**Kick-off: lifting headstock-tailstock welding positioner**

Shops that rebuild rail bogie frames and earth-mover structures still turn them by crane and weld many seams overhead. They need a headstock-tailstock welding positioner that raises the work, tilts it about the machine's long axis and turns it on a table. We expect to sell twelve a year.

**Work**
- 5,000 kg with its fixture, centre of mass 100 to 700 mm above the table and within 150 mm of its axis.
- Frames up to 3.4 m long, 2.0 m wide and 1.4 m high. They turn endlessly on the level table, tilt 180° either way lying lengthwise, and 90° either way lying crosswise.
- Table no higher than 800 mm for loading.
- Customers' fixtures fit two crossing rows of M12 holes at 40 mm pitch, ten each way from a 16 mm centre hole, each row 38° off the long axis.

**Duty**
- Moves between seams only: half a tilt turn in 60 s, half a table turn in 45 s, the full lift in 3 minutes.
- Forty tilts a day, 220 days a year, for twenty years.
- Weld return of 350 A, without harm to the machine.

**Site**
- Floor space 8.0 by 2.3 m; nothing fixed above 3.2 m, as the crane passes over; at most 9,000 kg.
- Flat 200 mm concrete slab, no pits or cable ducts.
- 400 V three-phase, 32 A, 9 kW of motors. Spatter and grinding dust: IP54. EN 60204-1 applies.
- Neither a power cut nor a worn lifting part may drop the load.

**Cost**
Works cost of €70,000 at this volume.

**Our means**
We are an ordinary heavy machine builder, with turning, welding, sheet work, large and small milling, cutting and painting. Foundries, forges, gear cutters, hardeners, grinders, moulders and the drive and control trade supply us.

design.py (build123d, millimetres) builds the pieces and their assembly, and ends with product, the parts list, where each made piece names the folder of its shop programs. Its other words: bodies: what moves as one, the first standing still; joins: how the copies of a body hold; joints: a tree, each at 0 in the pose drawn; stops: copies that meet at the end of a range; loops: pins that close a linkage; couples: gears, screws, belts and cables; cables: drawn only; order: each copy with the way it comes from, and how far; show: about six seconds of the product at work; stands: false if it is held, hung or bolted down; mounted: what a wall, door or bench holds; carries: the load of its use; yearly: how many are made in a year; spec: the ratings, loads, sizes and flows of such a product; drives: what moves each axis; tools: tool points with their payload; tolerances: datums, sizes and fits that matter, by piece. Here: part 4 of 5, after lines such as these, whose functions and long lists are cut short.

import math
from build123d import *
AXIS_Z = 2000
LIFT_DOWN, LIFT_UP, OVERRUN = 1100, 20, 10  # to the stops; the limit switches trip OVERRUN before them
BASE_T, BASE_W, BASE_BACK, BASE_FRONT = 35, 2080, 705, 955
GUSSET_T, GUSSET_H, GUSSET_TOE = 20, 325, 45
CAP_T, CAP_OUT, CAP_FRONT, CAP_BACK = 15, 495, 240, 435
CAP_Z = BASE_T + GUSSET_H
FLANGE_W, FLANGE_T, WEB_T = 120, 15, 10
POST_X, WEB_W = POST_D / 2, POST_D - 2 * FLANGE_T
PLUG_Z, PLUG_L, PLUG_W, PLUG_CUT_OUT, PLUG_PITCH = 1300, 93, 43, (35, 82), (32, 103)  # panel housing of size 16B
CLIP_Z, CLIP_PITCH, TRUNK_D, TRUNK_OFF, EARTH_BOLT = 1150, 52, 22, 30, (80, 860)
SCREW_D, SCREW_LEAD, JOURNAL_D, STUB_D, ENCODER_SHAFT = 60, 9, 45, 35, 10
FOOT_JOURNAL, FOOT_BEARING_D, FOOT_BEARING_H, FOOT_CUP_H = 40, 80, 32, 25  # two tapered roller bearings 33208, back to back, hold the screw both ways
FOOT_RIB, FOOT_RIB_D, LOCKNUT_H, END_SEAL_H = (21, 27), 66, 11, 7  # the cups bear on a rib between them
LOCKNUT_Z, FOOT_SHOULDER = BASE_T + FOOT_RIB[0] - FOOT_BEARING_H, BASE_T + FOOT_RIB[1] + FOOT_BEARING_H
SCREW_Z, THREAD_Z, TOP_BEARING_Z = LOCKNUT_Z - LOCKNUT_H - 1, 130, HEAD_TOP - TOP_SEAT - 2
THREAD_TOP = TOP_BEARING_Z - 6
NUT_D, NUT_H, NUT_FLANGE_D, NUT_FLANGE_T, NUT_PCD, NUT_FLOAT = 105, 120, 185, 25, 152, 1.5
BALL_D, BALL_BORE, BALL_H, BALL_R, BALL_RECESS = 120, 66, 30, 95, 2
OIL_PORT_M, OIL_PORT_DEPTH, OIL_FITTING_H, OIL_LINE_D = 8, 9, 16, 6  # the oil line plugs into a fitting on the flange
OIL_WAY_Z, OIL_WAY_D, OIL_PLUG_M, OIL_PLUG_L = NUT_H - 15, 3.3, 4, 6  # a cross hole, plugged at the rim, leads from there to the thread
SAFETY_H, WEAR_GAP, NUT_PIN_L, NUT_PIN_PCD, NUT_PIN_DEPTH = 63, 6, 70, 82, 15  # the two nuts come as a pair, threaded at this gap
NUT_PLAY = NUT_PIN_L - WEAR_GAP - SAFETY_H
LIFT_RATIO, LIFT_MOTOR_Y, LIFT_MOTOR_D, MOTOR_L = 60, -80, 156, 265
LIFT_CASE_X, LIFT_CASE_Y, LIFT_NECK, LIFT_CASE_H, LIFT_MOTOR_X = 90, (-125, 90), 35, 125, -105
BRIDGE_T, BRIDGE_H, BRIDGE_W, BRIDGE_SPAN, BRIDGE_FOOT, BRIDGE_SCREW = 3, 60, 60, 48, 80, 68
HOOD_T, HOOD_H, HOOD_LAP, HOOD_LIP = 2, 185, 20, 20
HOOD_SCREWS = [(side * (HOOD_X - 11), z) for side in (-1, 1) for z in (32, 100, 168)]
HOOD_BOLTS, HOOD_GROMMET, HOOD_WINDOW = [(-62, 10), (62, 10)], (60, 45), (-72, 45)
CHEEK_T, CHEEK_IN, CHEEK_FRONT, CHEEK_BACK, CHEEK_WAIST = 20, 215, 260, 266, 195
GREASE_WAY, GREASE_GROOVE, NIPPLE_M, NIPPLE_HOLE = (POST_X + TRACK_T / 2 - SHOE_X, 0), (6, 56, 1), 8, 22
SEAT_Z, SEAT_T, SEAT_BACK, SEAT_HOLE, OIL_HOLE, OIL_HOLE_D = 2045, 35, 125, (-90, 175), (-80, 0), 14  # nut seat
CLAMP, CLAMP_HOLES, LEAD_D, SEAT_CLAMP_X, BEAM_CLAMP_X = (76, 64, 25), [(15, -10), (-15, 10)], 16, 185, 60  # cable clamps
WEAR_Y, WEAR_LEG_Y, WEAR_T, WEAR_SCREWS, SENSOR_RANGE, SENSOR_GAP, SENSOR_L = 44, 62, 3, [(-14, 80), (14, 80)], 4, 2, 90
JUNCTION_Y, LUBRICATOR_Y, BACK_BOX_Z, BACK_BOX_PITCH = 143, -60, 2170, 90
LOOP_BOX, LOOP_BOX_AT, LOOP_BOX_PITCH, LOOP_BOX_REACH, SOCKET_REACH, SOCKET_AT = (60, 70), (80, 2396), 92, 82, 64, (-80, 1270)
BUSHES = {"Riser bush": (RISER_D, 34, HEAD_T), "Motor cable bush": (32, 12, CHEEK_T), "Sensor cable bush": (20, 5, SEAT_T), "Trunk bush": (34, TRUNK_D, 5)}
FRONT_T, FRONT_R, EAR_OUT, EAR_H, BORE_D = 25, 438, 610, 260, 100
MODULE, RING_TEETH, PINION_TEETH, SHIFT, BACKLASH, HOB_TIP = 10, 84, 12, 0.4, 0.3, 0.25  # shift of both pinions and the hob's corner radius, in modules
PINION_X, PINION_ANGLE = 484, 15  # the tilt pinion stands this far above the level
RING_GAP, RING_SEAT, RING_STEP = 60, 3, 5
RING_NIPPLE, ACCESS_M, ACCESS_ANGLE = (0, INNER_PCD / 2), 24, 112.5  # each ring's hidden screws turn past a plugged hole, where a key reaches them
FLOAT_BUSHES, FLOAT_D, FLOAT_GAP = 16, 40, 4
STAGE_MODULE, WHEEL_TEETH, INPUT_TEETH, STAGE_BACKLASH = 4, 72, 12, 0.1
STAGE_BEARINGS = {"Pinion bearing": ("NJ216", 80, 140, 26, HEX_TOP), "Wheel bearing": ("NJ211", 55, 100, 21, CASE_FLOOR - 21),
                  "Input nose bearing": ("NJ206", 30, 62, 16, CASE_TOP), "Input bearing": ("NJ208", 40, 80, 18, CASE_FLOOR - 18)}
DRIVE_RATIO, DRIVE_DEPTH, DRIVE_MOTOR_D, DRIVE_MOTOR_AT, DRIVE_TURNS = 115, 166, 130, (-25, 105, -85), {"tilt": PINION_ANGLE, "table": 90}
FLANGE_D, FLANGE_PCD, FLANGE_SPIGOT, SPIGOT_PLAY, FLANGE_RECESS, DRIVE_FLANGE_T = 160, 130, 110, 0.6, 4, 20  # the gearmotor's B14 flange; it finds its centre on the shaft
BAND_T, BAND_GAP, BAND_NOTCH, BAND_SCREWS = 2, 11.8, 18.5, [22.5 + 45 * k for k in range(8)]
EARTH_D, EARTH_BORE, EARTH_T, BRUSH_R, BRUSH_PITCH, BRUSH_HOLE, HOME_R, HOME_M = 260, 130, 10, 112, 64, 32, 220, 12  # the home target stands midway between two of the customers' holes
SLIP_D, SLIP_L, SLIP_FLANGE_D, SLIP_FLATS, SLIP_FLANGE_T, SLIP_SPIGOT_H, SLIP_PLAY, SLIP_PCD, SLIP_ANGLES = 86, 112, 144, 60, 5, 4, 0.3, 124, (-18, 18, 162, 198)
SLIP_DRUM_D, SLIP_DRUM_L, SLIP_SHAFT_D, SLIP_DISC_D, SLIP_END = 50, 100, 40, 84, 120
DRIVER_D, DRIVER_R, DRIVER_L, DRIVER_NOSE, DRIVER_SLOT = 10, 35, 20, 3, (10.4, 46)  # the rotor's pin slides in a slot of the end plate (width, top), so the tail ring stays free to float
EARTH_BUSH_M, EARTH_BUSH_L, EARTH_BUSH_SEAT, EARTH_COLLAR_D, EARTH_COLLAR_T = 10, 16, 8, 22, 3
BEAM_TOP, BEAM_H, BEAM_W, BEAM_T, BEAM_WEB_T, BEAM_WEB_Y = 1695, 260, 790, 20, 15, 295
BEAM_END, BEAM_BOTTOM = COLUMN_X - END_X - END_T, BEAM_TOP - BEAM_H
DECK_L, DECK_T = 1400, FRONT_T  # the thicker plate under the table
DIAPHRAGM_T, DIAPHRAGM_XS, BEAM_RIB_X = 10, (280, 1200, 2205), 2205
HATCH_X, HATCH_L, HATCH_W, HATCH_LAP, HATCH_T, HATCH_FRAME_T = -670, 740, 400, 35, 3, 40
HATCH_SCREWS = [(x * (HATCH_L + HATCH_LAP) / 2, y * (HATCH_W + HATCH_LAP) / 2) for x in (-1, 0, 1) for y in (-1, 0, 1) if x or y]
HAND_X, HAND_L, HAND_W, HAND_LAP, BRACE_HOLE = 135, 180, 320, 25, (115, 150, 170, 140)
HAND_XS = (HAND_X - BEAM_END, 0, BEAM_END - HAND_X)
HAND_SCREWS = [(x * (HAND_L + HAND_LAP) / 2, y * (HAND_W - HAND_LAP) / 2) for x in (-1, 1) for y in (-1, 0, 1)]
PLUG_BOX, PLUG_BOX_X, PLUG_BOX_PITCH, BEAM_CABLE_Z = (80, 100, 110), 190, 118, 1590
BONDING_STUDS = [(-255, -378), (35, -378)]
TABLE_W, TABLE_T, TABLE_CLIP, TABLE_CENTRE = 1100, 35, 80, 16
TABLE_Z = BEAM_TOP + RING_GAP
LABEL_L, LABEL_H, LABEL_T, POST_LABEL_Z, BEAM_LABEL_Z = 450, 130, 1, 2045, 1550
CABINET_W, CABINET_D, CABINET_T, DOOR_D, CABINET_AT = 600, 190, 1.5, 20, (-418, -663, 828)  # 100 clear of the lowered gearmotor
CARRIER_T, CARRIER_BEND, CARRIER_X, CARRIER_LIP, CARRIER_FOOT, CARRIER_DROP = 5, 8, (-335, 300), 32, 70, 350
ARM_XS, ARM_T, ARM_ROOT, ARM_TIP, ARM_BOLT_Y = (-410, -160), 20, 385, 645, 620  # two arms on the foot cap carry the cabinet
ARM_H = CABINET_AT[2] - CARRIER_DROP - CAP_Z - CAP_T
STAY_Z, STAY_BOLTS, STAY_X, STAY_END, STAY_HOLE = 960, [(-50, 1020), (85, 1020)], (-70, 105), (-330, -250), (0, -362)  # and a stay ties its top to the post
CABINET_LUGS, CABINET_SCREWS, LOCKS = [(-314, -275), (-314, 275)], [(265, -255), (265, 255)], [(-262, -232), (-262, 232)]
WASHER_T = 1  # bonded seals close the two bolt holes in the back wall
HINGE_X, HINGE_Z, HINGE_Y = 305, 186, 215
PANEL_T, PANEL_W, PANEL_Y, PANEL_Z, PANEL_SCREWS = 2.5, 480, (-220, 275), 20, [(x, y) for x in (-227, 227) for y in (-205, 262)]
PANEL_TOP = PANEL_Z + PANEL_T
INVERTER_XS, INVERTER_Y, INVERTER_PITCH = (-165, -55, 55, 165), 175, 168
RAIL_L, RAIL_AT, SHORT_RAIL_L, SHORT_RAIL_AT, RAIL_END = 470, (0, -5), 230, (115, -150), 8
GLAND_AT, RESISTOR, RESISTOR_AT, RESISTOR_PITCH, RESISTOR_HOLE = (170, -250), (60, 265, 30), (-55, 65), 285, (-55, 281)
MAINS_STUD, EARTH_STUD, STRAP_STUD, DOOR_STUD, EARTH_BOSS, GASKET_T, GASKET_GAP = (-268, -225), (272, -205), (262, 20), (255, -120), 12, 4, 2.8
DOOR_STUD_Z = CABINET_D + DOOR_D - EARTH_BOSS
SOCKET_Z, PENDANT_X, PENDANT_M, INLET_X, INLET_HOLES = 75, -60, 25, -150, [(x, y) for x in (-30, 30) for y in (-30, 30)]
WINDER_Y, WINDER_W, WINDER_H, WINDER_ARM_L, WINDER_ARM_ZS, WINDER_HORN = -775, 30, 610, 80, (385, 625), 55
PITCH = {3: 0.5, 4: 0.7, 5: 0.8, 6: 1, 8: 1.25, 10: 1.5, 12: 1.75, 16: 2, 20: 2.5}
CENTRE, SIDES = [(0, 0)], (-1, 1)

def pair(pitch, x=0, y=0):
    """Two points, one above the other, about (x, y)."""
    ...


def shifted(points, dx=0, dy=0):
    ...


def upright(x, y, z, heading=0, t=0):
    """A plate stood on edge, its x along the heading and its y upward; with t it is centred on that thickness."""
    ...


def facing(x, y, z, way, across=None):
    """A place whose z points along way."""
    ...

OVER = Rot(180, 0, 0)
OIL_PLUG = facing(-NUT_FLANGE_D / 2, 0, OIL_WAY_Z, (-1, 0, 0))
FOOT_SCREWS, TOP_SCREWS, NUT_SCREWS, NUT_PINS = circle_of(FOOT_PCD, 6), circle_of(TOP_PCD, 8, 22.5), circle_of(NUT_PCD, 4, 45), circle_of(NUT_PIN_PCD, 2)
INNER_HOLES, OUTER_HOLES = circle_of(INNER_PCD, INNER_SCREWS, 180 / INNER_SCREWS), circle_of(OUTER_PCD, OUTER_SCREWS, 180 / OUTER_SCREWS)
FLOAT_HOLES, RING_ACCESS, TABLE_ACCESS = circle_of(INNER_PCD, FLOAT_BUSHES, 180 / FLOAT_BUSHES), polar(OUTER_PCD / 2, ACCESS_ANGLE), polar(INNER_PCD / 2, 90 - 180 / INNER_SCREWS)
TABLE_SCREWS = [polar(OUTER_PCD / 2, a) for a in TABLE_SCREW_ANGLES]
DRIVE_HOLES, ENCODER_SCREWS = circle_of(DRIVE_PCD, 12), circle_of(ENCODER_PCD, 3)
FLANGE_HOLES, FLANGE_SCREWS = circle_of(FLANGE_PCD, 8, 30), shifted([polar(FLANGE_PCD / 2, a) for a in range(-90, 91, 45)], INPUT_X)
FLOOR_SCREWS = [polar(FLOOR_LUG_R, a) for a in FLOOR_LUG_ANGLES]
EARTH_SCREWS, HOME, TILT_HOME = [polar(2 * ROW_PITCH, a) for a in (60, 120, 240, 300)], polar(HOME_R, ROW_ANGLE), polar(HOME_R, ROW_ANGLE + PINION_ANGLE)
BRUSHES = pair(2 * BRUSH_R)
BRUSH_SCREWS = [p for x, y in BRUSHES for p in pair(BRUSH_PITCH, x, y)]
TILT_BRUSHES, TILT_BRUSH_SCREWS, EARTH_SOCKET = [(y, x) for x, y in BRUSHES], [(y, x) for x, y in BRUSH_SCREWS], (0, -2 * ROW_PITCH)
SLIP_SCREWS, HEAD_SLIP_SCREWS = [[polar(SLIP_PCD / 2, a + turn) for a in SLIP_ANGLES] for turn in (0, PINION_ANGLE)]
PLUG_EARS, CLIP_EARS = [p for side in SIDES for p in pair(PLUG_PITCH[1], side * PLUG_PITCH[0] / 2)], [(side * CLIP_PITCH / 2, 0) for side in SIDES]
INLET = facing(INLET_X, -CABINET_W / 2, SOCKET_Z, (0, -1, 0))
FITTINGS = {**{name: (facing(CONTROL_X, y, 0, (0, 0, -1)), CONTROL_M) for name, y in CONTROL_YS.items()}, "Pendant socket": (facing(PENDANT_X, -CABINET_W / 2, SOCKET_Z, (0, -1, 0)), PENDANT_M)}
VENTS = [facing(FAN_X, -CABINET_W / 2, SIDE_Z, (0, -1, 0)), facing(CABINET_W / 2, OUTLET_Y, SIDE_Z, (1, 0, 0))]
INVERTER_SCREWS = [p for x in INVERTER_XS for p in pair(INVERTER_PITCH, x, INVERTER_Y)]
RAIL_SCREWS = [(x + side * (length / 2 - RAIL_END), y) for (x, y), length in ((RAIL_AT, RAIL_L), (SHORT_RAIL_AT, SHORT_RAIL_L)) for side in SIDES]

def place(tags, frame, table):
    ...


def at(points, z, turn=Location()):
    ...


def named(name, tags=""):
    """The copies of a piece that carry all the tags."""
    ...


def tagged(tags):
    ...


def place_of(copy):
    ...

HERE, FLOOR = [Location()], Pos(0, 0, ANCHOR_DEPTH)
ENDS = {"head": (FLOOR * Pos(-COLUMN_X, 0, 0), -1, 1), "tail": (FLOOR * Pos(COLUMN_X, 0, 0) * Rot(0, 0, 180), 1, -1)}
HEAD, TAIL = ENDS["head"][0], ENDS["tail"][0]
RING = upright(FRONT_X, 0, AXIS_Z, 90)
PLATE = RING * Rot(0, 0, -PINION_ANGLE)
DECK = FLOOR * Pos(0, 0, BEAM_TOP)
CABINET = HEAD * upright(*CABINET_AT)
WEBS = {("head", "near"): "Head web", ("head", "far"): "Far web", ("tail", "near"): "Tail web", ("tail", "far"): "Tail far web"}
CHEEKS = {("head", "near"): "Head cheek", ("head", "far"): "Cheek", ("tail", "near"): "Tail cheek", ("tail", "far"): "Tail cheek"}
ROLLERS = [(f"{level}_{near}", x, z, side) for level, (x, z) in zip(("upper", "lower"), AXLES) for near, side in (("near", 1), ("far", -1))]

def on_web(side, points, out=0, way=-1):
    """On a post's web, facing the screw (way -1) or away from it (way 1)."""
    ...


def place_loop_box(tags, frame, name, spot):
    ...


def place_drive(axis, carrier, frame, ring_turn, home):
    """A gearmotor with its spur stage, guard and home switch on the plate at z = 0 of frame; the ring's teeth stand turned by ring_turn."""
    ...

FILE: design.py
place_loop_box("tail carriage socket", TAIL, "Weld socket", facing(LOOP_BOX_AT[0], -CHEEK_IN, LOOP_BOX_AT[1], (0, 1, 0)))
place_loop_box("tail column socket", TAIL, "Weld socket", on_web(-1, [SOCKET_AT], way=1)[0])
place_drive("tilt", "head carriage", HEAD * PLATE, PINION_ANGLE, TILT_HOME)
place_drive("table", "cradle", DECK, 0, HOME)
place("head cradle face", HEAD * RING, {"Home target": at([HOME], RING_GAP, OVER)})
place("cradle brush", DECK, {"Insulated brush": at(BRUSHES, -DECK_T, OVER), "Device screw": at(BRUSH_SCREWS, -DECK_T - 6, OVER)})
place("cradle band", DECK, {"Band floor": HERE, "Table band": HERE, "Box screw": at(FLOOR_SCREWS, BAND_T), "Grease nipple": at([RING_NIPPLE], -RING_SEAT, OVER)})
place("cradle beam", FLOOR, {
    "Deck": at(CENTRE, BEAM_TOP - DECK_T), "Bottom flange": at(CENTRE, BEAM_BOTTOM),
    "Beam web": [upright(0, side * (BEAM_WEB_Y - BEAM_WEB_T / 2), BEAM_BOTTOM + BEAM_T, 0, BEAM_WEB_T) for side in SIDES],
    "Diaphragm": [upright(side * x, 0, BEAM_TOP - (DECK_T if x < DECK_L / 2 else BEAM_T), 90, DIAPHRAGM_T) for side in SIDES for x in DIAPHRAGM_XS],
    "Beam rib": [upright(k * BEAM_RIB_X, side * BEAM_WEB_Y, BEAM_BOTTOM + BEAM_T, 90 * side, BEAM_WEB_T) for side in SIDES for k in SIDES],
    "Hatch frame": [Pos(HATCH_X, 0, BEAM_BOTTOM - HATCH_FRAME_T)], "Hatch": [Pos(HATCH_X, 0, BEAM_BOTTOM - HATCH_FRAME_T - HATCH_T)], "Hand cover": at([(x, 0) for x in HAND_XS], BEAM_BOTTOM - HATCH_T),
    "Cover bolt": at(shifted(HATCH_SCREWS, HATCH_X), BEAM_BOTTOM - HATCH_FRAME_T - HATCH_T, OVER) + at([p for x in HAND_XS for p in shifted(HAND_SCREWS, x)], BEAM_BOTTOM - HATCH_T, OVER),
    "Bonding stud": at(BONDING_STUDS, BEAM_BOTTOM + BEAM_T), "Name plate": [upright(0, -BEAM_WEB_Y, BEAM_LABEL_Z)],
    "Table ring inner": at(CENTRE, BEAM_TOP), "Table ring screw": at(INNER_HOLES, TABLE_Z - RING_STEP - RING_SEAT - 17)})
place("table", FLOOR, {
    "Table": at(CENTRE, TABLE_Z), "Table ring outer": at(CENTRE, BEAM_TOP), "Table screw": at(TABLE_SCREWS, TABLE_Z + TABLE_T - 17), "Access plug": at([TABLE_ACCESS], TABLE_Z + TABLE_T),
    "Home target": at([HOME], TABLE_Z, OVER), "Earth ring": at(CENTRE, TABLE_Z - EARTH_T), "Earth ring screw": at(EARTH_SCREWS, TABLE_Z - EARTH_T, OVER)})
for end in ENDS:
    slip_ring = ENDS[end][0] * RING * Pos(0, 0, -FRONT_T)
    place(f"{end} carriage slip", slip_ring, {"Slip ring stator": HERE, "Device screw": at(SLIP_SCREWS, -SLIP_FLANGE_T, OVER)})
    place(f"{end} slip_rotor", slip_ring, {"Slip ring rotor": HERE})
place("tail carriage brush", TAIL * RING, {"Insulated brush": at(TILT_BRUSHES, -FRONT_T, OVER * Rot(0, 0, 90)), "Device screw": at(TILT_BRUSH_SCREWS, -FRONT_T - 6, OVER)})
place("tail cradle earth", TAIL * RING * Pos(0, 0, RING_GAP - EARTH_T), {
    "Earth ring": HERE, "Ring insulator": at(CENTRE, EARTH_T), "Earth socket": at([EARTH_SOCKET], EARTH_T), "Earth socket screw": at([EARTH_SOCKET], 0, OVER),
    "Insulating bush": at(EARTH_SCREWS, 0, OVER), "Insulator screw": at(EARTH_SCREWS, -EARTH_COLLAR_T, OVER)})

# Switchgear on the rails: place along the rail, then width, height and depth
SWITCHGEAR = {"PLC": ([-150], 130, 90, 88), "Control breaker": ([-60], 36, 90, 88), "Power supply": ([-5], 60, 90, 88), "Safety relay": ([45], 23, 90, 88), "Contactor": ([85, 135], 45, 90, 88), "Breaker": ([190], 54, 90, 88)}
TERMINALS = (196, 70, 70)
WINDER_X = POST_X - FLANGE_T / 2 + GUSSET_T / 2 + WINDER_W / 2
place("cabinet", CABINET, {
    "Cabinet carrier": HERE, "Enclosure": HERE, "Door": HERE, "Door lock": at(LOCKS, CABINET_D + DOOR_D),
    "Hinge pin": [facing(HINGE_X, y - 25, HINGE_Z, (0, 1, 0)) for y in (-HINGE_Y, HINGE_Y)], "Name plate": [Pos(0, 150, CABINET_D + DOOR_D)],
    "Door gasket": at(CENTRE, CABINET_D + GASKET_GAP - GASKET_T), "Filter fan": VENTS[:1], "Outlet filter": VENTS[1:], "Mains inlet": [INLET],
    "Grommet": at([RESISTOR_HOLE], 0), "Trunk gland": at([GLAND_AT], 0, OVER), "Braking resistor": at([RESISTOR_AT], -CARRIER_T, OVER),
    "Resistor screw": at(pair(RESISTOR_PITCH, *RESISTOR_AT), -CARRIER_T - 6, OVER), **{name: [spot] for name, (spot, m) in FITTINGS.items()}})
place("cabinet box", CABINET, {
    "Sealing washer": at(CABINET_SCREWS, CABINET_T), "Cover bolt": at(CABINET_LUGS, CABINET_T) + at(CABINET_SCREWS, CABINET_T + WASHER_T), "Cabinet nut": at(CABINET_LUGS + CABINET_SCREWS, -CARRIER_T, OVER),
    "Earth stud": at([MAINS_STUD, EARTH_STUD], EARTH_BOSS) + at([STRAP_STUD], 0, OVER), "Panel screw": [INLET * spot for spot in at(INLET_HOLES, 5)]})
place("cabinet door", CABINET, {"Earth stud": at([DOOR_STUD], DOOR_STUD_Z, OVER)})
place("cabinet panel", CABINET, {
    "Mounting panel": at(CENTRE, PANEL_Z), "Panel nut": at(INVERTER_SCREWS + RAIL_SCREWS, PANEL_Z, OVER), "Cabinet bolt": at(PANEL_SCREWS, PANEL_TOP), "Inverter": at([(x, INVERTER_Y) for x in INVERTER_XS], PANEL_TOP),
    "Long rail": at([RAIL_AT], PANEL_TOP), "Short rail": at([SHORT_RAIL_AT], PANEL_TOP), "Panel screw": at(INVERTER_SCREWS, PANEL_TOP + 4) + at(RAIL_SCREWS, PANEL_TOP + 1),
    **{name: at([(x, RAIL_AT[1]) for x in xs], PANEL_TOP) for name, (xs, *_) in SWITCHGEAR.items()}, "Terminal row": at([SHORT_RAIL_AT], PANEL_TOP)})
place("head column plug", HEAD, {
    "Trunk plug": on_web(-1, [(0, PLUG_Z)], way=1), "Plug screw": on_web(-1, shifted(PLUG_EARS, 0, PLUG_Z), 4, 1), "Earth bolt": on_web(-1, [EARTH_BOLT], way=1),
    "Trunk clip": on_web(-1, [(0, CLIP_Z)], way=1), "Box screw": on_web(-1, shifted(CLIP_EARS, 0, CLIP_Z), 6, 1)})
place("head column", HEAD, {
    "Carrier arm": [upright(x, 0, CAP_Z + CAP_T, -90, ARM_T) for x in ARM_XS], "Carrier stay": at(CENTRE, STAY_Z), "Trunk bush": at([STAY_HOLE], STAY_Z + CARRIER_T), "Stay bolt": on_web(-1, STAY_BOLTS, CARRIER_T, 1),
    "Carrier bolt": at([(x, -ARM_BOLT_Y) for x in ARM_XS], CAP_Z + CAP_T + ARM_H + CARRIER_T), "Winder post": [Pos(WINDER_X, WINDER_Y, BASE_T)],
    "Winder arm": [facing(WINDER_X + WINDER_W / 2, WINDER_Y, z, (1, 0, 0)) for z in WINDER_ARM_ZS],
    "Winder horn": [upright(WINDER_X + WINDER_W / 2 + WINDER_ARM_L, WINDER_Y, z, 90) * Rot(0, 0, turn) for z, turn in zip(WINDER_ARM_ZS, (180, 0))]})

# Socket screws are 12.9 and hexagon bolts 8.8; those on carriages, cradle, table and drives go in with threadlocker. The insulator screws get 10 N m only
SCREWS = {
    "Levelling screw": "ISO4017 M16x50", "Collar bolt": "ISO4017 M16x35", "Foot screw": "ISO4762 M10x90", "Head plate screw": "ISO10642 M12x30", "Lift reducer screw": "ISO4762 M10x35",
    "Bridge screw": "ISO4762 M6x12", "Encoder screw": "ISO4762 M3x8", "Hood screw": "ISO7380 M4x8", "Hood bolt": "ISO4017 M8x16", "Device screw": "ISO4762 M6x16",
    "Shoe screw": "ISO4762 M10x40", "Cover bolt": "ISO4017 M8x16", "Box screw": "ISO4762 M6x12", "Band screw": "ISO7380 M6x12", "Oil way plug": f"ISO4026 M{OIL_PLUG_M}x{OIL_PLUG_L}",
    "Inner ring screw": "ISO4762 M16x55", "Outer ring screw": "ISO4762 M12x70", "Axle screw": "ISO4762 M12x30", "Roller cover screw": "ISO7380 M6x12", "End bolt": "ISO4017 M20x60",
    "Drive screw": "ISO4762 M12x30", "Case screw": "ISO4762 M8x25", "Flange screw": "ISO4762 M10x100", "Shaft cap screw": "ISO10642 M12x35",
    "Home target": "ISO4762 M12x20", "Earth ring screw": "ISO4762 M12x30", "Earth socket screw": "ISO4762 M12x25", "Insulator screw": f"ISO4762 M{EARTH_BUSH_M}x35", "Bonding stud": "ROD M16x45",
    "Table ring screw": "ISO4762 M16x55", "Table screw": "ISO4762 M16x55", "Cabinet bolt": "ISO4017 M8x12", "Panel screw": "ISO4762 M5x10", "Plug screw": "ISO4762 M4x12",
    "Resistor screw": "ISO4762 M4x10", "Coupling screw": "ISO4026 M4x6", "Earth bolt": "ISO4017 M10x10", "Carrier bolt": "ISO4017 M10x20", "Stay bolt": "ISO4017 M10x16"}


# ---- What the pieces are

GREY, ORANGE, BLACK, MOTOR_GREY, WHITE = "#3f4546 paint", "#ff9a00 paint", "#1a1a1a paint", "#4b5152 paint", "#ececec paint"
S355, S235, DC01, C45 = "structural steel S355", "mild steel S235", "steel DC01", "steel C45"
MADE = {
    (S355, GREY): ["Base plate", "Head web", "Tail web", "Far web", "Tail far web", "Post flange", "Post cap", "Side gusset", "Corner gusset", "Rear gusset", "Front gusset",
                   "Foot cap", "Cabinet foot cap", "Collar plate", "Collar pad", "Stop block", "Carrier arm"],
    ("wear steel 450 HB", GREY): ["Front track", "Rear track"],
    (S235, GREY): ["Collar outer wall", "Collar inner wall", "Collar mount"],
    (S355, BLACK): ["Head plate", "Cabinet carrier", "Carrier stay"],
    (S235, BLACK): ["Back cover", "Wear bracket", "Encoder bridge", "Winder post", "Winder arm", "Winder horn"],
    (DC01, BLACK): ["Hood", "Hood front", "Hood side"],
    (DC01, "#303234 paint"): ["Roller cover"],
    (C45, "blackened steel"): ["Foot housing", "Foot lid", "Axle cap"],
    (C45, MOTOR_GREY): ["Bearing flange"],
    (C45, ORANGE): ["Shaft cap"],
    (S355, ORANGE): ["Cheek", "Head cheek", "Tail cheek", "Switch flag", "Nut seat", "Head front plate", "Tail front plate", "Ear rib", "Axle", "Faceplate", "End plate", "Top flange", "Deck", "Bottom flange",
                     "Beam web", "Diaphragm", "Beam rib", "Brace side", "Brace plate", "Hatch frame", "Table", "Gear case", "Gear lid"],
    (DC01, ORANGE): ["Head band", "Tail band", "Table band", "Band floor", "Guard foot", "Guard wall", "Guard lid", "Hatch", "Hand cover"],
    ("cast iron", "blackened steel"): ["Guide shoe"],
    ("case-hardening steel 16MnCr5", "steel"): ["Pinion shaft", "Gear wheel", "Input shaft"],
    ("stainless steel 304", "stainless steel"): ["Shoe shim"],
    ("copper", "copper"): ["Earth ring"],
    ("aluminium 5052-H32", "aluminium"): ["Name plate"],
    ("galvanised steel DX51D", "zinc steel"): ["Mounting panel"],
    ("G10 laminate", "#b9c48a plastic"): ["Ring insulator"]}


def world(frame, *point):
    return [round(v, 3) for v in (frame * Pos(*point)).position]


def thread(d, start, end, male=False, pitch=None):
    return {"male": male, "d": d, "pitch": pitch or PITCH[d], "from": list(start), "to": list(end)}


def taps(points, d, z0, z1):
    return [thread(d, (x, y, z0), (x, y, z1)) for x, y in points]


def bought(name, finish, grams, threads=None, material="steel"):
    return {"bought": name, "finish": finish, "grams": grams, "material": material, **({"threads": threads} if threads else {})}


LIFT_UNIT = "gearmotor: helical-bevel reducer 60:1, 450 N m, hollow shaft 35, with 3 kW 400 V 3000 rpm servo motor, 24 V 20 W spring brake and encoder"
DRIVE_UNIT = "gearmotor: helical-bevel reducer 115:1, 600 N m, hollow shaft 40, with 1.5 kW 400 V 3000 rpm servo motor (4000 rpm at most), 24 V 20 W 10 N m spring brake and absolute encoder"
TILT_RING, TAIL_RING, TABLE_RING = [f"sealed four-point slewing bearing 615 x {kind}" for kind in ("860 x 66, hardened gear m10 z84, inner ring tapped", "815 x 59, no gear", "860 x 66, hardened gear m10 z84, outer ring tapped")]
ENCODER, FOOT_BEARING, TOP_BEARING, TRACK_ROLLER = "multi-turn absolute safety encoder 58 mm, 24 V", "tapered roller bearing 33208", "ball bearing 6009-2RS", "yoke track roller bearing NUTR4090"
BALL_WASHER = "spherical washer with its seat, hardened, for M64, 66 x 120 x 30"
SLIP_RING = "slip ring 86 x 125 on ball bearings, IP54, with stator flange and driver pin, 30 ways: 8 of 600 V 15 A and 22 gold signal ways of 2 A"
LIFT_CASE_TOP = LIFT_NECK + LIFT_CASE_H
STEMS = {name: [thread(m, (0, 0, 0), (0, 0, -9), True, 1.5)] for name, (spot, m) in FITTINGS.items()}


def nipple_tap(z):
    return [thread(NIPPLE_M, (*RING_NIPPLE, z), (*RING_NIPPLE, z + 9), pitch=1)]


pieces = {name: {"folder": name.lower().replace(" ", "_"), "material": material, "finish": finish} for (material, finish), names in MADE.items() for name in names}
pieces.update({name: {"bought": standard} for name, standard in SCREWS.items()})
pieces.update({name: bought(f"slit rubber cable bush {hole} x {bore} x {length}", "black rubber", hole // 3, material="rubber EPDM") for name, (hole, bore, length) in BUSHES.items()})
for (name, (code, *_)), grams in zip(STAGE_BEARINGS.items(), (1550, 670, 210, 380)):
    pieces.update({f"{name} {ring}": bought(f"cylindrical roller bearing {code}", "steel", round(grams * share)) for ring, share in (("outer", 0.7), ("inner", 0.3))})
for name in ("Head plate screw", "Bonding stud", "Stay bolt"):
    pieces[name]["finish"] = "blackened steel"
pieces["Shaft cap screw"]["finish"] = ORANGE
pieces["Band screw"]["finish"] = ORANGE
pieces["Outer ring screw"]["finish"] = ORANGE
for name in ("Shoe screw", "Hood screw", "Roller cover screw", "Lift reducer screw"):
    pieces[name]["finish"] = "zinc steel"
pieces.update({
    "Anchor": bought("wedge anchor M16 x 210 with nut and washer", "zinc steel", 380),
    "Eye bolt": bought("lifting eye bolt M8, grade 8, sizes of DIN 580, 800 kg in line", ORANGE, 60, [thread(8, (0, 0, 0), (0, 0, -13), True)]),
    "Nut pin": bought("shoulder screw ISO 7379 10 x 70, M8", "blackened steel", 55, [thread(8, (0, 0, 0), (0, 0, -13), True)]),
    "Nut screw": bought("shoulder screw ISO 7379 16 x 60, M12", "blackened steel", 140, [thread(12, (0, 0, 0), (0, 0, -18), True)]),
    "Nut screw pad": bought("stack of 5 disc springs DIN 2093 C 31.5 x 16.3 x 0.8, in series, 9.25 free", "blackened steel", 18, material="spring steel"),
    "Oil fitting": bought("straight push-in fitting M8x1 for 6 mm tube", "brass", 10, [thread(OIL_PORT_M, (0, 0, 0), (0, 0, -7), True, 1)], "brass"),
    "Ball washer": bought(BALL_WASHER, "blackened steel", 950), "Ball washer seat": bought(BALL_WASHER, "blackened steel", 900),
    "Locknut": bought("self-locking bearing locknut M40x1.5", "blackened steel", 110, [thread(FOOT_JOURNAL, (0, 0, 0), (0, 0, LOCKNUT_H), pitch=1.5)]),
    "Grease nipple": bought("grease nipple DIN 71412 A M8x1", "brass", 5, [thread(NIPPLE_M, (0, 0, 0), (0, 0, -5.5), True, 1)]),
    "Access plug": bought("screw plug DIN 906 M24x1.5", ORANGE, 35, [thread(ACCESS_M, (0, 0, 0), (0, 0, -12), True, 1.5)]),
    "Float bush": bought("bonded rubber-metal bush 16 x 40 x 25 / 33, 4 kN radial", "black rubber", 150), "Case dowel": {"bought": "ISO2338 10x24"},
    "Landing pin": bought("spring pin ISO 8752 20 x 60", ORANGE, 90),
    "End dowel": bought("spring pin ISO 8752 20 x 60", "blackened steel", 90), "Hood nut": {"bought": "CLINCH M4"}, "Panel nut": {"bought": "CLINCH M5"},
    "Cabinet nut": {"bought": "ISO4032 M8"}, "Switch nut": {"bought": "ISO4035 M12x1"}, "Hinge pin": {"bought": "ISO2338 5x50"},
    "Lift screw": bought("trapezoidal lead screw Tr60x9 DIN 103, C45, ends machined", "steel", 47000,
                         [thread(SCREW_D, (0, 0, THREAD_Z), (0, 0, THREAD_TOP), True, SCREW_LEAD), thread(FOOT_JOURNAL, (0, 0, SCREW_Z), (0, 0, LOCKNUT_Z + 3), True, 1.5)]),
    "Load nut": bought("flanged travelling nut Tr60x9 DIN 103, CuSn12, with oil port M8x1", "bronze", 9800,
                       [thread(SCREW_D, (0, 0, 0), (0, 0, NUT_H - BALL_RECESS), pitch=SCREW_LEAD)] + taps(NUT_PINS, 8, 0, NUT_PIN_DEPTH) + taps(WEAR_SCREWS, 6, NUT_H - NUT_FLANGE_T, NUT_H)
                       + [thread(OIL_PORT_M, (*OIL_HOLE, NUT_H - OIL_PORT_DEPTH), (*OIL_HOLE, NUT_H), pitch=1), thread(OIL_PLUG_M, world(OIL_PLUG, 0, 0, 0), world(OIL_PLUG, 0, 0, -OIL_PLUG_L))], "phosphor bronze"),
    "Safety nut": bought("safety catch nut Tr60x9 DIN 103, CuSn12, matched to its travelling nut", "bronze", 3200, [thread(SCREW_D, (0, 0, 0), (0, 0, SAFETY_H), pitch=SCREW_LEAD)], "phosphor bronze"),
    "Foot bearing cup": bought(FOOT_BEARING, "steel", 230), "Foot bearing cone": bought(FOOT_BEARING, "steel", 500),
    "Top bearing outer": bought(TOP_BEARING, "steel", 160), "Top bearing inner": bought(TOP_BEARING, "steel", 85),
    "Roller": bought(TRACK_ROLLER, "steel", 950), "Roller hub": bought(TRACK_ROLLER, "steel", 180),
    "Foot seal": bought("radial shaft seal 50 x 65 x 8 NBR", "black rubber", 20, material="rubber NBR"), "End seal": bought("sealing end cap 80 x 7 NBR", "black rubber", 40, material="rubber NBR"),
    "Pinion seal": bought("radial shaft seal 100 x 120 x 10 NBR", "black rubber", 65, material="rubber NBR"), "Grommet": bought("sealing grommet 16 for 7 mm cable", "black rubber", 2, material="rubber"),
    "Lift key": bought("parallel key DIN 6885 A 10 x 8 x 100", "steel", 60), "Drive key": bought("parallel key DIN 6885 A 12 x 8 x 110", "steel", 80),
    "Lift reducer": bought(LIFT_UNIT, MOTOR_GREY, 17000, taps(TOP_SCREWS, 10, 0, 12) + taps([(side * BRIDGE_SCREW, 0) for side in SIDES], 6, LIFT_CASE_TOP, LIFT_CASE_TOP - 14)
                           + [thread(8, (x, y, LIFT_CASE_TOP - HOOD_LAP + z), (x, y - side * 18, LIFT_CASE_TOP - HOOD_LAP + z)) for x, z in HOOD_BOLTS for y, side in zip(LIFT_CASE_Y, SIDES)]),
    "Lift wheel": bought(LIFT_UNIT, "steel", 4200), "Lift stator": bought(LIFT_UNIT, MOTOR_GREY, 9000), "Lift rotor": bought(LIFT_UNIT, "steel", 6000),
    "Lift brake": bought(LIFT_UNIT, "zinc steel", 2800), "Lift motor encoder": bought(LIFT_UNIT, "black plastic", 250), "Lift cowl": bought(LIFT_UNIT, MOTOR_GREY, 600),
    "Drive reducer": bought(DRIVE_UNIT, MOTOR_GREY, 25000, taps(FLANGE_HOLES, 10, 0, -DRIVE_FLANGE_T)), "Drive wheel": bought(DRIVE_UNIT, "steel", 4000), "Drive stator": bought(DRIVE_UNIT, MOTOR_GREY, 7000),
    "Drive rotor": bought(DRIVE_UNIT, "steel", 3500), "Drive brake": bought(DRIVE_UNIT, "zinc steel", 1900), "Drive encoder": bought(DRIVE_UNIT, "black plastic", 250), "Drive cowl": bought(DRIVE_UNIT, MOTOR_GREY, 450),
    "Tilt ring inner": bought(TILT_RING, "steel", 44000, taps(INNER_HOLES, 16, -RING_SEAT, 52) + nipple_tap(-RING_SEAT)), "Tilt ring outer": bought(TILT_RING, "steel", 55000),
    "Tail ring inner": bought(TAIL_RING, "steel", 38000, taps(FLOAT_HOLES, 16, FLOAT_GAP, 52) + nipple_tap(FLOAT_GAP)), "Tail ring outer": bought(TAIL_RING, "steel", 47000),
    "Table ring inner": bought(TABLE_RING, "steel", 43000, nipple_tap(-RING_SEAT)), "Table ring outer": bought(TABLE_RING, "steel", 58000, taps(TABLE_SCREWS, 16, RING_GAP + RING_SEAT, RING_STEP)),
    "Coupling": bought("bellows coupling 10 x 10", "aluminium", 35, [thread(4, (0, 5, z), (0, 12.5, z)) for z in (6, 26)], "aluminium"),
    "Lift encoder": bought(ENCODER, "aluminium", 350, taps(ENCODER_SCREWS, 3, 0, 8), "aluminium"), "Lift encoder shaft": bought(ENCODER, "steel", 50),
    "Limit switch": bought("inductive safety limit switch, 8 mm range, two channels, 24 V", "black plastic", 220, material="PBT"),
    "Proximity switch": bought("inductive proximity switch M12x1, 4 mm range on all metals, 24 V", "nickel", 45, [thread(12, (0, 0, 0), (0, 0, -SENSOR_L), True, 1)], "brass"),
    "Column box": bought("terminal box IP65 with safe bus inputs and plug sockets, 400 V 16 A", GREY, 1400, material="aluminium"),
    "Column stop button": bought("emergency stop button in its case, two channels, 24 V", "#d02018 plastic", 260, material="PC"),
    "Trunk plug": bought("heavy-duty plug size 16B, modular: 18 poles 400 V 16 A, 48 signal poles and earth", BLACK, 420, material="aluminium"),
    "Trunk clip": bought("two-part cable clamp for 22 mm", "black plastic", 25, material="PP"),
    "Loop box": bought("flanged terminal box with clamp for flat cable, 400 V 16 A", "black plastic", 420, material="PA6"),
    "Plug box": bought("plug box IP65 with keyed sockets, 400 V 16 A and 400 A", "black plastic", 750, material="PA6"),
    "Junction box": bought("junction box IP65 with safe bus inputs and plug sockets, 400 V 16 A", MOTOR_GREY, 1100, taps(pair(BACK_BOX_PITCH), 6, 0, 12) + [thread(16, (x, -56, 40), (x, -46, 40), pitch=1.5) for x in (-40, 40)], "aluminium"),
    "Box plug": bought("breather plug M16x1.5", "brass", 25, [thread(16, (0, 0, 0), (0, 0, -8), True, 1.5)], "brass"),
    "Lubricator": bought("automatic lubricator 400 cm3, 24 V 3 W", "white plastic", 1100, taps(pair(BACK_BOX_PITCH), 6, 0, 12), "PA6"),
    "Insulated brush": bought("spring-loaded earthing brush in an insulated flanged holder, 300 A, 12 mm stroke", "black plastic", 420, material="brass"),
    "Insulating bush": bought("insulating shoulder bush for M10, 10.5 x 13 x 16, collar 22 x 3, glass-epoxy", "#b9c48a plastic", 3, material="G10 laminate"),
    "Earth socket": bought("insulated welding cable socket 70-95, 500 A, with M12 terminal", "black plastic", 130, taps(CENTRE, 12, 0, 18), "brass"),
    "Slip ring stator": bought(SLIP_RING, "aluminium", 1100, material="aluminium"), "Slip ring rotor": bought(SLIP_RING, "aluminium", 600, material="aluminium"),
    "Weld socket": bought("insulated welding cable socket 70-95, 500 A, in a flanged box with clamp for flat cable", "black plastic", 380, material="PA6"),
    "Enclosure": bought("steel wall enclosure 600 x 600 x 210, IP54", WHITE, 13000, taps(PANEL_SCREWS, 8, PANEL_Z, 3) + taps([MAINS_STUD, EARTH_STUD], 6, EARTH_BOSS, 2) + taps([STRAP_STUD], 6, 0, EARTH_BOSS - 2) + taps(LOCKS, 8, CABINET_D, CABINET_D - 14)
                        + [thread(32, (*GLAND_AT, 0), (*GLAND_AT, 8), pitch=1.5)] + [thread(m, world(spot, 0, 0, 0), world(spot, 0, 0, -8), pitch=1.5) for spot, m in FITTINGS.values()]
                        + [thread(5, world(INLET, x, y, 0), world(INLET, x, y, -7)) for x, y in INLET_HOLES]),
    "Door": bought("enclosure door 600 x 600", WHITE, 5000, taps([DOOR_STUD], 6, DOOR_STUD_Z, DOOR_STUD_Z + EARTH_BOSS - 2)),
    "Door lock": bought("captive door lock M8 with sealing ring", "chrome", 35, [thread(8, (0, 0, 0), (0, 0, -DOOR_D - 12), True)]),
    "Sealing washer": bought("bonded seal M8, steel ring with NBR lip, 14 x 1", "zinc steel", 1),
    "Door gasket": bought("self-adhesive foam gasket 10 x 4", "black rubber", 20, material="foam"),
    "Filter fan": bought("filter fan 24 V 12 W, 120 m3/h, IP54", "#d8d8d4 plastic", 600, material="ABS"), "Outlet filter": bought("outlet filter 125 x 125, IP54", "#d8d8d4 plastic", 150, material="ABS"),
    "Earth stud": bought("earth stud M6 with ring lug and lock washer", "brass", 8, [thread(6, (0, 0, 0), (0, 0, -8), True)], "brass"),
    "Cable clamp": bought("split cable clamp insert 76 x 64 for two of 16 mm", "black rubber", 110, material="rubber EPDM"),
    "Trunk gland": bought("cable gland M32x1.5", "black plastic", 40, [thread(32, (0, 0, 0), (0, 0, -8), True, 1.5)], "PA6"),
    "Cabinet stop button": bought("emergency stop button, two channels, 24 V", "#d02018 plastic", 90, STEMS["Cabinet stop button"], "PC"),
    "Reset button": bought("push button, blue, 24 V", "#2050b0 plastic", 50, STEMS["Reset button"], "PC"),
    "Isolator": bought("lockable isolator switch, 3 poles, 400 V 32 A", "#e8c000 plastic", 180, STEMS["Isolator"], "PA6"),
    "Pendant socket": bought("pendant socket, 12 poles, 24 V", "black plastic", 80, STEMS["Pendant socket"], "PA6"),
    "Mains inlet": bought("CEE inlet 3P+N+PE, 400 V 32 A", "#c02020 plastic", 260, material="PA6"),
    "Inverter": bought("servo inverter 400 V 3 kW, 7.3 A, 11 A peak, with fan, encoder input, safe torque off and two-pole safe brake output", "#2c2f33 plastic", 1500, material="PC"),
    "Braking resistor": bought("braking resistor 100 ohm 400 W, with thermal switch", "aluminium", 900, material="aluminium"),
    "Long rail": bought("top-hat rail EN 60715 35 x 7.5 x 470", "zinc steel", 150), "Short rail": bought("top-hat rail EN 60715 35 x 7.5 x 230", "zinc steel", 75),
    "PLC": bought("safety PLC 24 V with safe fieldbus, 14 safe inputs and 4 safe outputs", "#50565c plastic", 600, material="PC"),
    "Power supply": bought("power supply 400 V to 24 V 10 A", "aluminium", 900, material="aluminium"),
    "Safety relay": bought("safety relay 24 V, two channels, monitored reset, 6 A instant and delayed contacts", "#e8c000 plastic", 200, material="PA6"),
    "Contactor": bought("contactor 400 V 32 A with mirror contact, coil 24 V", "#7d8286 plastic", 450, material="PA6"),
    "Breaker": bought("circuit breaker, 3 poles, 400 V 25 A", "white plastic", 380, material="PA6"),
    "Control breaker": bought("circuit breaker, 2 poles, 400 V 4 A", "white plastic", 250, material="PA6"),
    "Terminal row": bought("row of terminal blocks 4 mm2, 400 V 32 A, with earth terminals and two fuse terminals 24 V 2 A", "#9a9a94 plastic", 600, material="PA6")})


# ---- Bodies, joints and joins

def way_of(frame, *way):
    return [round(a - b, 6) for a, b in zip((frame * Pos(*way)).position, frame.position)]


def hinge(name, on, copy, **more):
    """A hinge about the z axis of a copy."""
    return {"name": name, "type": "hinge", "on": on, "moves": name, "at": world(place_of(copy), 0, 0, 0), "axis": way_of(place_of(copy), 0, 0, 1), **more}


def one(name, tags=""):
    return named(name, tags)[0]


def joined(a, b, kind, tags="", other=None):
    return [[x, y, kind] for x in named(a, tags) for y in named(b, tags if other is None else other)]


def paired(a, b, kind, tags=""):
    return [[x, y, kind] for x, y in zip(named(a, tags), named(b, tags))]


bodies = {"frame": tagged("column") + tagged("cabinet"), "cradle": tagged("cradle"), "table": tagged("table")}
# The lift is one axis with a screw in each column. The safety PLC keeps the two within 2 mm and stops at 5 mm; they are listed as two slides that the cradle ties
joints = [{"name": "lift", "type": "slide", "on": "frame", "moves": "head carriage", "at": world(HEAD, 0, 0, AXIS_Z), "axis": [0, 0, 1], "range": [-LIFT_DOWN, LIFT_UP]},
          {"name": "tail lift", "type": "slide", "on": "frame", "moves": "tail carriage", "at": world(TAIL, 0, 0, AXIS_Z), "axis": [0, 0, 1], "range": [-LIFT_DOWN, LIFT_UP]},
          {"name": "tilt", "type": "hinge", "on": "head carriage", "moves": "cradle", "at": world(HEAD * RING, 0, 0, RING_GAP / 2), "axis": [1, 0, 0], "range": [-180, 180]},
          {"name": "table", "type": "hinge", "on": "cradle", "moves": "table", "at": world(DECK, 0, 0, RING_GAP / 2), "axis": [0, 0, 1]}]
loops = [{"between": ["cradle", "tail carriage"], "at": world(TAIL * RING, 0, 0, RING_GAP / 2), "axis": [1, 0, 0]}]
couples, stops, joins = [], [], []
for end, lift in (("head", "lift"), ("tail", "tail lift")):
    screw, rotor, front = f"{end} screw", f"{end} lift rotor", f"{end.title()} front plate"
    near_cheek, far_cheek = [one(CHEEKS[end, near], f"{end} {near}") for near in ("near", "far")]
    bodies.update({f"{end} carriage": tagged(f"{end} carriage"), screw: tagged(screw), rotor: named("Lift rotor", end)})
    joints += [hinge(screw, "frame", one("Lift screw", end)), hinge(rotor, "frame", one("Lift rotor", end))]
    couples += [*[{"follows": screw, "drive": lift, "ratio": -360 / SCREW_LEAD, "between": [one("Lift screw", end), one(nut, end)]} for nut in ("Load nut", "Safety nut")],
                {"follows": rotor, "drive": screw, "ratio": LIFT_RATIO, "between": [one("Lift rotor", end), one("Lift wheel", end)], "unit": True}]
    stops += [{"joint": lift, "at": -LIFT_DOWN, "between": [near_cheek, one("Stop block", end)]}, {"joint": lift, "at": LIFT_UP, "between": [far_cheek, one("Head plate", end)]}]
    safety, nut = f"{end} safety nut", one("Safety nut", end)
    bodies[safety] = [nut]
    joints.append({**hinge(safety, f"{end} carriage", nut), "type": "slide", "range": [-NUT_PLAY, WEAR_GAP], "holds_by": [nut, one("Lift screw", end)]})
    stops += [{"joint": safety, "at": -NUT_PLAY, "between": [nut, one("Nut pin", end)]}, {"joint": safety, "at": WEAR_GAP, "between": [nut, one("Load nut", end)]}]
    # The slip ring's rotor runs in its stator, and the end plate takes it round by its pin
    slip, slip_rotor = f"{end} slip ring", one("Slip ring rotor", end)
    bodies[slip], pin = [slip_rotor], world(place_of(slip_rotor), 0, DRIVER_R, SLIP_END + DRIVER_L / 2)
    joints.append(hinge(slip, f"{end} carriage", slip_rotor))
    loops.append({"between": ["cradle", slip], "type": "slot", "at": pin, "axis": [1, 0, 0], "along": [0, 0, 1]})
    for tag, x, z, side in ROLLERS:
        roller, tags = f"{end} roller {tag.replace('_', ' ')}", f"{end} {tag}"
        bodies[roller] = tagged(f"roller {tags}")
        joints.append(hinge(roller, f"{end} carriage", one("Roller", tags)))
        couples.append({"follows": roller, "drive": lift, "between": [one("Roller", tags), one("Front track" if x > 0 else "Rear track", f"{end} {tag.split('_')[1]}")], "friction": True})
    # Welds are MAG fillets, and full butt welds beside the deck; their beads and bevels are left out
    # The fillet under the nut seat stops at each side of the front plate's bore, where the slip ring passes
    for near in ("near", "far"):
        tags, web_name = f"{end} {near}", WEBS[end, near]
        cap = "Cabinet foot cap" if tags == "head near" else "Foot cap"
        (rear, fore), gussets = named("Post flange", tags), ("Side gusset", "Corner gusset", "Rear gusset", "Front gusset")
        joins += joined(web_name, "Post flange", "weld", tags) + joined("Post cap", "Post flange", "weld", tags) + joined("Collar pad", "Post flange", "weld", tags) + paired("Side gusset", "Post flange", "weld", tags)
        joins += [[one(name, tags), flange, "weld"] for name, flange in (("Front track", fore), ("Rear track", rear), ("Front gusset", fore), ("Rear gusset", rear))]
        joins += [join for name in (web_name, "Post flange", *gussets) for join in joined(name, "Base plate", "weld", tags, end)]
        joins += [join for name in gussets for join in joined(name, cap, "weld", tags)] + joined("Corner gusset", "Rear gusset", "weld", tags) + joined("Collar mount", "Collar plate", "weld", tags, end)
    joins += joined("Stop block", f"{end.title()} web", "weld", end) + joined("Stop block", "Base plate", "weld", end) + [[one("Switch flag", end), near_cheek, "weld"]]
    joins += joined("Riser bush", "Head plate", "press", end) + joined("Float bush", front, "press", end) + joined("Sensor cable bush", "Nut seat", "press", end)
    joins += [[nut, one("Hood front" if x > 0 else "Hood", end), "press"] for nut, (x, z) in zip(named("Hood nut", end), 2 * HOOD_SCREWS)]
    joins += joined("Name plate", f"{end.title()} web", "glue", f"{end} column")
    joins += joined("Collar plate", "Collar outer wall", "weld", end) + joined("Collar plate", "Collar inner wall", "weld", end)
    joins += [[side, copy, "weld"] for side in (near_cheek, far_cheek) for name in ("Nut seat", "Axle", front) for copy in named(name, end)] + joined("Nut seat", front, "weld", end)
    joins += joined("Foot bearing cup", "Foot housing", "press", end) + joined("Foot seal", "Foot lid", "press", end) + joined("End seal", "Foot housing", "press", end)
    joins += joined("Grommet", "Hood", "snap", end) + joined("Hood front", "Hood", "weld", end)
    joins += joined("Foot bearing cone", "Lift screw", "press", end)[:1] + joined("Top bearing inner", "Lift screw", "press", end)
    joins += joined("End dowel", "Faceplate", "press", end) + joined("End dowel", "End plate", "press", end) + joined("Landing pin", "Faceplate", "press", end)
    joins += joined("Cable clamp", "Nut seat", "press", f"{end} carriage") + joined("Cable clamp", "Top flange", "press", f"{end} cradle")
    joins += [join for name in ("Top flange", "Brace side", "Brace plate") for join in joined(name, "End plate", "weld", end)] + joined("Brace side", "Top flange", "weld", end)
    joins += joined("Brace plate", "Brace side", "weld", end) + joined("Brace plate", "Top flange", "weld", end) + joined("Name plate", "Brace plate", "glue", f"{end} end")

for axis, carrier, ring in (("tilt", "head carriage", "Tilt ring outer-1"), ("table", "cradle", "Table ring outer-1")):
    pinion, shaft, rotor, tags = f"{axis} pinion", f"{axis} input", f"{axis} rotor", f"{axis}_drive"
    bodies.update({body: tagged(body.replace(" ", "_")) for body in (pinion, shaft, rotor)})
    pinion_shaft, wheel, input_shaft = one("Pinion shaft", f"{axis}_pinion"), one("Gear wheel", f"{axis}_pinion"), one("Input shaft", f"{axis}_input")
    joints += [hinge(pinion, carrier, pinion_shaft), hinge(shaft, carrier, input_shaft), hinge(rotor, carrier, bodies[rotor][0])]
    couples += [{"follows": pinion, "drive": axis, "ratio": -RING_TEETH / PINION_TEETH, "between": [pinion_shaft, ring]},
                {"follows": shaft, "drive": pinion, "ratio": -WHEEL_TEETH / INPUT_TEETH, "between": [input_shaft, wheel]},
                {"follows": rotor, "drive": shaft, "ratio": DRIVE_RATIO, "between": [bodies[rotor][0], one("Drive wheel", f"{axis}_input")], "unit": True}]
    joins += [[wheel, pinion_shaft, "press"], [one("Input nose bearing inner", f"{axis}_input"), input_shaft, "press"]]
    joins += [[one(f"{name} bearing inner", f"{axis}_pinion"), pinion_shaft, "press"] for name in ("Pinion", "Wheel")]
    joins += [join for name in ("Pinion bearing outer", "Input nose bearing outer", "Pinion seal") for join in joined(name, "Gear lid", "press", tags)]
    joins += [join for name in ("Input bearing outer", "Case dowel") for join in joined(name, "Gear case", "press", tags)]
    joins += joined("Guard wall", "Guard foot", "weld", tags) + joined("Guard wall", "Guard lid", "weld", tags)
joins += joined("Motor cable bush", "Head cheek", "press") + joined("Ear rib", "Head cheek", "weld") + joined("Ear rib", "Head front plate", "weld")
joins += joined("Deck", "Top flange", "weld") + joined("End plate", "Bottom flange", "weld") + joined("Beam rib", "Bottom flange", "weld")
joins += joined("Hatch frame", "Bottom flange", "weld") + joined("Table band", "Band floor", "weld") + joined("Carrier arm", "Cabinet foot cap", "weld") + joined("Carrier stay", "Cabinet carrier", "weld")
joins += joined("Trunk bush", "Carrier stay", "press")
joins += [join for name in ("Deck", "Top flange", "Bottom flange", "End plate", "Diaphragm") for join in joined("Beam web", name, "weld")]
joins += [[f"Beam rib-{k + 1}", f"Beam web-{k // 2 + 1}", "weld"] for k in range(4)] + [[one("Name plate", "beam"), "Beam web-1", "glue"], [one("Name plate", "cabinet"), "Door-1", "glue"]]
joins += joined("Winder post", "Base plate", "weld", "head") + joined("Winder post", "Winder arm", "weld") + paired("Winder arm", "Winder horn", "weld")
joins += joined("Hinge pin", "Enclosure", "press") + joined("Panel nut", "Mounting panel", "press") + joined("Terminal row", "Short rail", "snap")
joins += joined("Door gasket", "Door", "glue") + [join for name in ("Filter fan", "Outlet filter", "Grommet") for join in joined(name, "Enclosure", "snap", "cabinet")]
joins += [join for name in SWITCHGEAR for join in joined(name, "Long rail", "snap")]


# ---- Order of assembly

def put(name, tags="", way=None, travel=None):
    """Steps for a piece's copies; each comes along its own z, or along way, which is turned with the end that the tags name."""
    frame = next((ENDS[end][0] for end in ENDS if end in tags.split()), Location())
    travel = travel or (int(SCREWS[name].split("x")[1]) + 15 if name in SCREWS else 60)
    steps = {}
    for copy in named(name, tags):
        steps.setdefault(tuple(way_of(frame, *way) if way else way_of(place_of(copy), 0, 0, 1)), []).append(copy)
    return [{"put": names, "from": list(direction), "travel": travel} for direction, names in steps.items()]


def then(steps, *move):
    """The same steps, for pieces that reach their start by a further move from outside."""
    return [{"put": step["put"], "path": [[v * step["travel"] for v in step["from"]], list(move)]} for step in steps]


def from_both_sides(name, end, *move):
    """Screws that stand round the lift screw come to their start from fore and from aft."""
    frame, s, e = ENDS[end]
    return [{"put": [copy for copy in named(name, end) if (place_of(copy).position.X - frame.position.X) * side > 0], "path": [list(move), [900 * side, 0, 0]]} for side in SIDES]


def together(names, way, travel):
    return [{"put": names, "from": list(way), "travel": travel}]


def group(name, steps, way, travel):
    return [{"group": name, "steps": steps}] + together([f"@{name}"], way, travel)


def unit(names, *tags):
    return [copy for name in names for copy in {copy for tag in tags for copy in named(name, tag)}]


ABOVE, BELOW, FORE, AFT = (0, 0, 1), (0, 0, -1), (1, 0, 0), (-1, 0, 0)
GEARMOTOR = ("reducer", "wheel", "stator", "rotor", "brake", "cowl")


def column_weldment(end):
    frame, s, e = ENDS[end]
    steps = put("Base plate", end)
    for near, side in (("near", s), ("far", -s)):
        tags, out = f"{end} {near}", (0, side, 0)
        post = put(WEBS[end, near], tags) + [step for k, flange in zip(SIDES, named("Post flange", tags)) for step in together([flange], (k * e, 0, 0), 60)]
        post += put("Front track", tags, FORE) + put("Rear track", tags, AFT) + put("Post cap", tags, ABOVE) + put("Collar pad", tags, out) + put("Stop block", tags, (0, -side, 0), 120)
        steps += group(f"{end} {near} post", post, ABOVE, 100)
        steps += [step for name in ("Rear gusset", "Front gusset", "Corner gusset", "Side gusset") for step in put(name, tags, out, 150)] + put("Cabinet foot cap" if tags == "head near" else "Foot cap", tags, out, 250)
    if end == "head":
        steps += group("winder", put("Winder post") + put("Winder arm") + put("Winder horn"), FORE, 60) + put("Carrier arm", way=ABOVE)
    return steps


def drive_steps(axis, back):
    """The drive is built on the bench and comes from behind its plate; its screws and the guard come from the front."""
    tags, pinion, shaft, front = f"{axis}_drive", f"{axis}_pinion", f"{axis}_input", [-v for v in back]

    def bearing(name, way):
        """Its rings part, so each is pressed home by itself."""
        return together(unit([f"{name} outer", f"{name} inner"], tags, pinion, shaft), way, 90)

    lid = put("Gear lid", tags) + bearing("Pinion bearing", back) + bearing("Input nose bearing", back) + put("Pinion seal", tags) + put("Pinion shaft", pinion, travel=130) + put("Gear wheel", pinion, back, 90)
    lid += bearing("Wheel bearing", back)  # pressed on by its inner ring, with the pinion's face on the anvil
    drive = put("Gear case", tags) + bearing("Input bearing", front) + put("Case dowel", tags) + put("Input shaft", shaft, travel=260)
    drive += group(f"{axis} gear lid", lid, front, 100) + put("Case screw", tags) + together(named("Drive key", shaft), way_of(place_of(one("Drive key", shaft)), 1, 0, 0), 20)
    drive += together(unit([f"Drive {name}" for name in (*GEARMOTOR, "encoder")], tags, shaft, f"{axis}_rotor"), back, 190) + put("Flange screw", tags) + put("Shaft cap", shaft) + put("Shaft cap screw", shaft)
    steps = group(f"{axis} drive", drive, back, 400) + put("Drive screw", tags)
    steps += group(f"{axis} guard", put("Guard foot", tags) + put("Guard wall", tags) + put("Guard lid", tags) + put("Grease nipple", tags, travel=15), front, 80)
    nut = put("Switch nut", tags) if axis == "tilt" else [{"put": named("Switch nut", tags), "path": [[0, 0, -60], [-HOME[0], 0, 0], [0, 0, -300]]}]
    return steps + put("Device screw", tags) + put("Proximity switch", tags, back, 85) + nut


def screw_steps(end):
    """The lift screw gets its nuts and its foot on the bench, where the upper cone is pressed on in the open. Worn nuts come off by the same way."""
    upper, lower = zip(named("Foot bearing cup", end), named("Foot bearing cone", end))
    nuts = put("Load nut", end) + put("Oil way plug", end) + put("Oil fitting", end, travel=20) + put("Safety nut", end, BELOW) + put("Nut pin", end, travel=90)
    steps = put("Lift screw", end) + group(f"{end} nuts", nuts, BELOW, 2050) + put("Wear bracket", end, (0, 1, 0), 80) + put("Device screw", f"{end} wear")
    steps += put("Proximity switch", f"{end} wear", BELOW) + put("Switch nut", f"{end} wear", travel=70) + together(unit(["Ball washer", "Ball washer seat"], end), ABOVE, 720)
    steps += group(f"{end} foot lid", put("Foot lid", end) + put("Foot seal", end), BELOW, 120) + together(list(upper), BELOW, 100) + put("Foot housing", end, BELOW, 100)
    return steps + together(list(lower), BELOW, 70) + put("Locknut", end, BELOW) + put("End seal", end, BELOW)


def carriage_steps(end):
    frame, s, e = ENDS[end]
    tags, fore, ring = f"{end} carriage", (e, 0, 0), "Tilt ring" if end == "head" else "Tail ring"
    steps = put("Nut seat", end) + put(CHEEKS[end, "near"], f"{end} near", (0, s, 0)) + put("Switch flag", end) + put(CHEEKS[end, "far"], f"{end} far", (0, -s, 0))
    steps += put("Axle", end, travel=620) + put(f"{end.title()} front plate", end) + put("Ear rib", end, AFT, 120) + put("Float bush", end) + put("Cable clamp", tags, travel=500)
    steps += put(f"{end.title()} band", end, travel=100) + put("Band screw", end) + put("Motor cable bush", end) + put("Sensor cable bush", end)
    face = put("Faceplate", end) + put("Eye bolt", end) + put("Landing pin", end) + put("Home target", end) + together([f"{ring} outer-1", f"{ring} inner-1"], (-e, 0, 0), 80)
    face += put("Outer ring screw", end) + put("Grease nipple", f"{end} ring", travel=15)
    if end == "tail":
        earth = put("Earth ring", end) + put("Earth socket") + put("Earth socket screw") + put("Insulating bush")
        face += put("Ring insulator", end, AFT) + group("tilt earth ring", earth, (-e, 0, 0), 120) + put("Insulator screw")
    steps += (drive_steps("tilt", AFT) if end == "head" else []) + group(f"{end} faceplate", face, fore, 100) + put("Inner ring screw", end) + put("Access plug", tags, travel=20)
    steps += put("Insulated brush", tags, travel=600) + put("Device screw", f"{tags} brush")
    for tag, *_ in ROLLERS:
        roller = f"{end} {tag}"
        steps += together(unit(["Roller", "Roller hub"], roller), way_of(place_of(one("Roller", roller)), 0, 0, 1), 60)
    steps += put("Axle cap", end) + put("Axle screw", end) + put("Roller cover", end, travel=110) + put("Roller cover screw", end)
    return steps + group(f"{end} screw and nuts", screw_steps(end), BELOW, 1200) + from_both_sides("Nut screw pad", end, 0, 0, -700) + from_both_sides("Nut screw", end, 0, 0, -700)


def fitting_steps(end):
    """What reaches into the posts goes on once the carriage hangs on its rollers."""
    e, tags = ENDS[end][2], f"{end} carriage"
    shoes = put("Shoe shim", end, travel=-120) + put("Guide shoe", end, travel=-120) + put("Shoe screw", end, travel=90) + put("Grease nipple", f"{end} shoe", travel=20)
    boxes = put("Loop box", end, travel=100) + put("Weld socket", tags, travel=100) + put("Device screw", f"{tags} loop") + put("Device screw", f"{tags} socket")
    back = put("Back cover", end) + put("Junction box", end) + put("Lubricator", end) + put("Box screw", tags) + put("Box plug", end, travel=20)
    return then(shoes, -600 * e, 0, 0) + then(boxes, 0, 0, 400) + group(f"{end} back cover", back, (-e, 0, 0), 160) + put("Cover bolt", tags)


def column_steps(end):
    frame, s, e = ENDS[end]
    tags = f"{end} column"
    lower, upper = named("Collar plate", end)
    collar = together([lower], ABOVE, 20) + put("Collar inner wall", end) + put("Collar outer wall", end) + together([upper], ABOVE, 20) + put("Collar mount", f"{end} near", FORE, 200) + put("Collar mount", f"{end} far", FORE, 200)
    steps = group(f"{end} column weldment", column_weldment(end), ABOVE, 100) + put("Levelling screw", end) + (put("Anchor", end, travel=200) if end == "head" else [])
    steps += group(f"{end} collar", collar, (-e, 0, 0), 320) + put("Collar bolt", end)
    steps += [step for name in ("Limit switch", "Column box", "Column stop button", "Trunk plug", "Plug screw", "Trunk clip", "Box screw", "Earth bolt", "Name plate") for step in put(name, tags)]
    steps += put("Weld socket", tags, travel=80) + then(put("Device screw", tags, travel=100), 400 * e, 0, 0)
    steps += group(f"{end} carriage unit", carriage_steps(end), ABOVE, 2500) + from_both_sides("Foot screw", end, 0, 0, 450) + fitting_steps(end)
    steps += together(unit(["Top bearing outer", "Top bearing inner"], end), ABOVE, 220)  # pressed on by its inner ring; the flange then slides over it
    top = put("Head plate", end) + put("Riser bush", end) + put("Bearing flange", end)
    top += together(unit([f"Lift {name}" for name in (*GEARMOTOR, "motor encoder")], end), ABOVE, 40) + put("Lift reducer screw", end)
    steps += put("Lift key", end, FORE, 20) + group(f"{end} lift drive", top, ABOVE, 240) + put("Head plate screw", end) + put("Coupling", end)
    encoder = put("Encoder bridge", end) + together(unit(["Lift encoder", "Lift encoder shaft"], end), ABOVE, 40) + put("Encoder screw", end)
    steps += group(f"{end} encoder", encoder, ABOVE, 60) + put("Bridge screw", end) + put("Coupling screw", end, travel=60)
    hood = put("Hood", end) + put("Hood front", end, FORE) + then(put("Hood nut", end, travel=15), 0, 0, -200) + put("Grommet", end, FORE, 15) + put("Hood side", end) + put("Hood screw", end)
    return steps + group(f"{end} hood", hood, ABOVE, 160) + put("Hood bolt", end)


def cradle_steps():
    steps = put("Deck") + put("Top flange") + put("Beam web", way=BELOW) + put("Diaphragm", way=BELOW, travel=240) + put("Bottom flange", way=BELOW)
    steps += together(named("Beam rib")[:2], (0, -1, 0), 120) + together(named("Beam rib")[2:], (0, 1, 0), 120)
    for end in ENDS:
        steps += put("End plate", end, AFT) + put("Brace side", end, ABOVE) + put("Brace plate", end)
        e = ENDS[end][2]
        steps += [{"put": named(name, f"{end} cradle"), "path": [[0, 0, -40], [e * (HAND_X - x), 0, 0], [0, 0, -300]]} for name, x in (("Cable clamp", BEAM_CLAMP_X), ("Plug box", PLUG_BOX_X))] + put("Device screw", f"{end} plugs", travel=260)
    steps += put("Hatch frame", way=BELOW) + put("Name plate", "cradle") + put("Bonding stud", way=BELOW) + group("table ring guard", put("Band floor") + put("Table band"), ABOVE, 80) + put("Box screw", "band")
    steps += drive_steps("table", BELOW) + together(["Table ring outer-1", "Table ring inner-1"], ABOVE, 80) + put("Table ring screw") + put("Grease nipple", "band", travel=40)
    steps += put("Insulated brush", "cradle", travel=340) + put("Device screw", "cradle brush") + put("Hatch", way=BELOW) + put("Hand cover", way=BELOW) + put("Cover bolt", "beam")
    table = put("Table") + put("Earth ring", "table", BELOW) + put("Earth ring screw", "table") + put("Home target", "table") + put("Access plug", "table", travel=20)
    return steps + group("table top", table, ABOVE, 80) + put("Table screw")
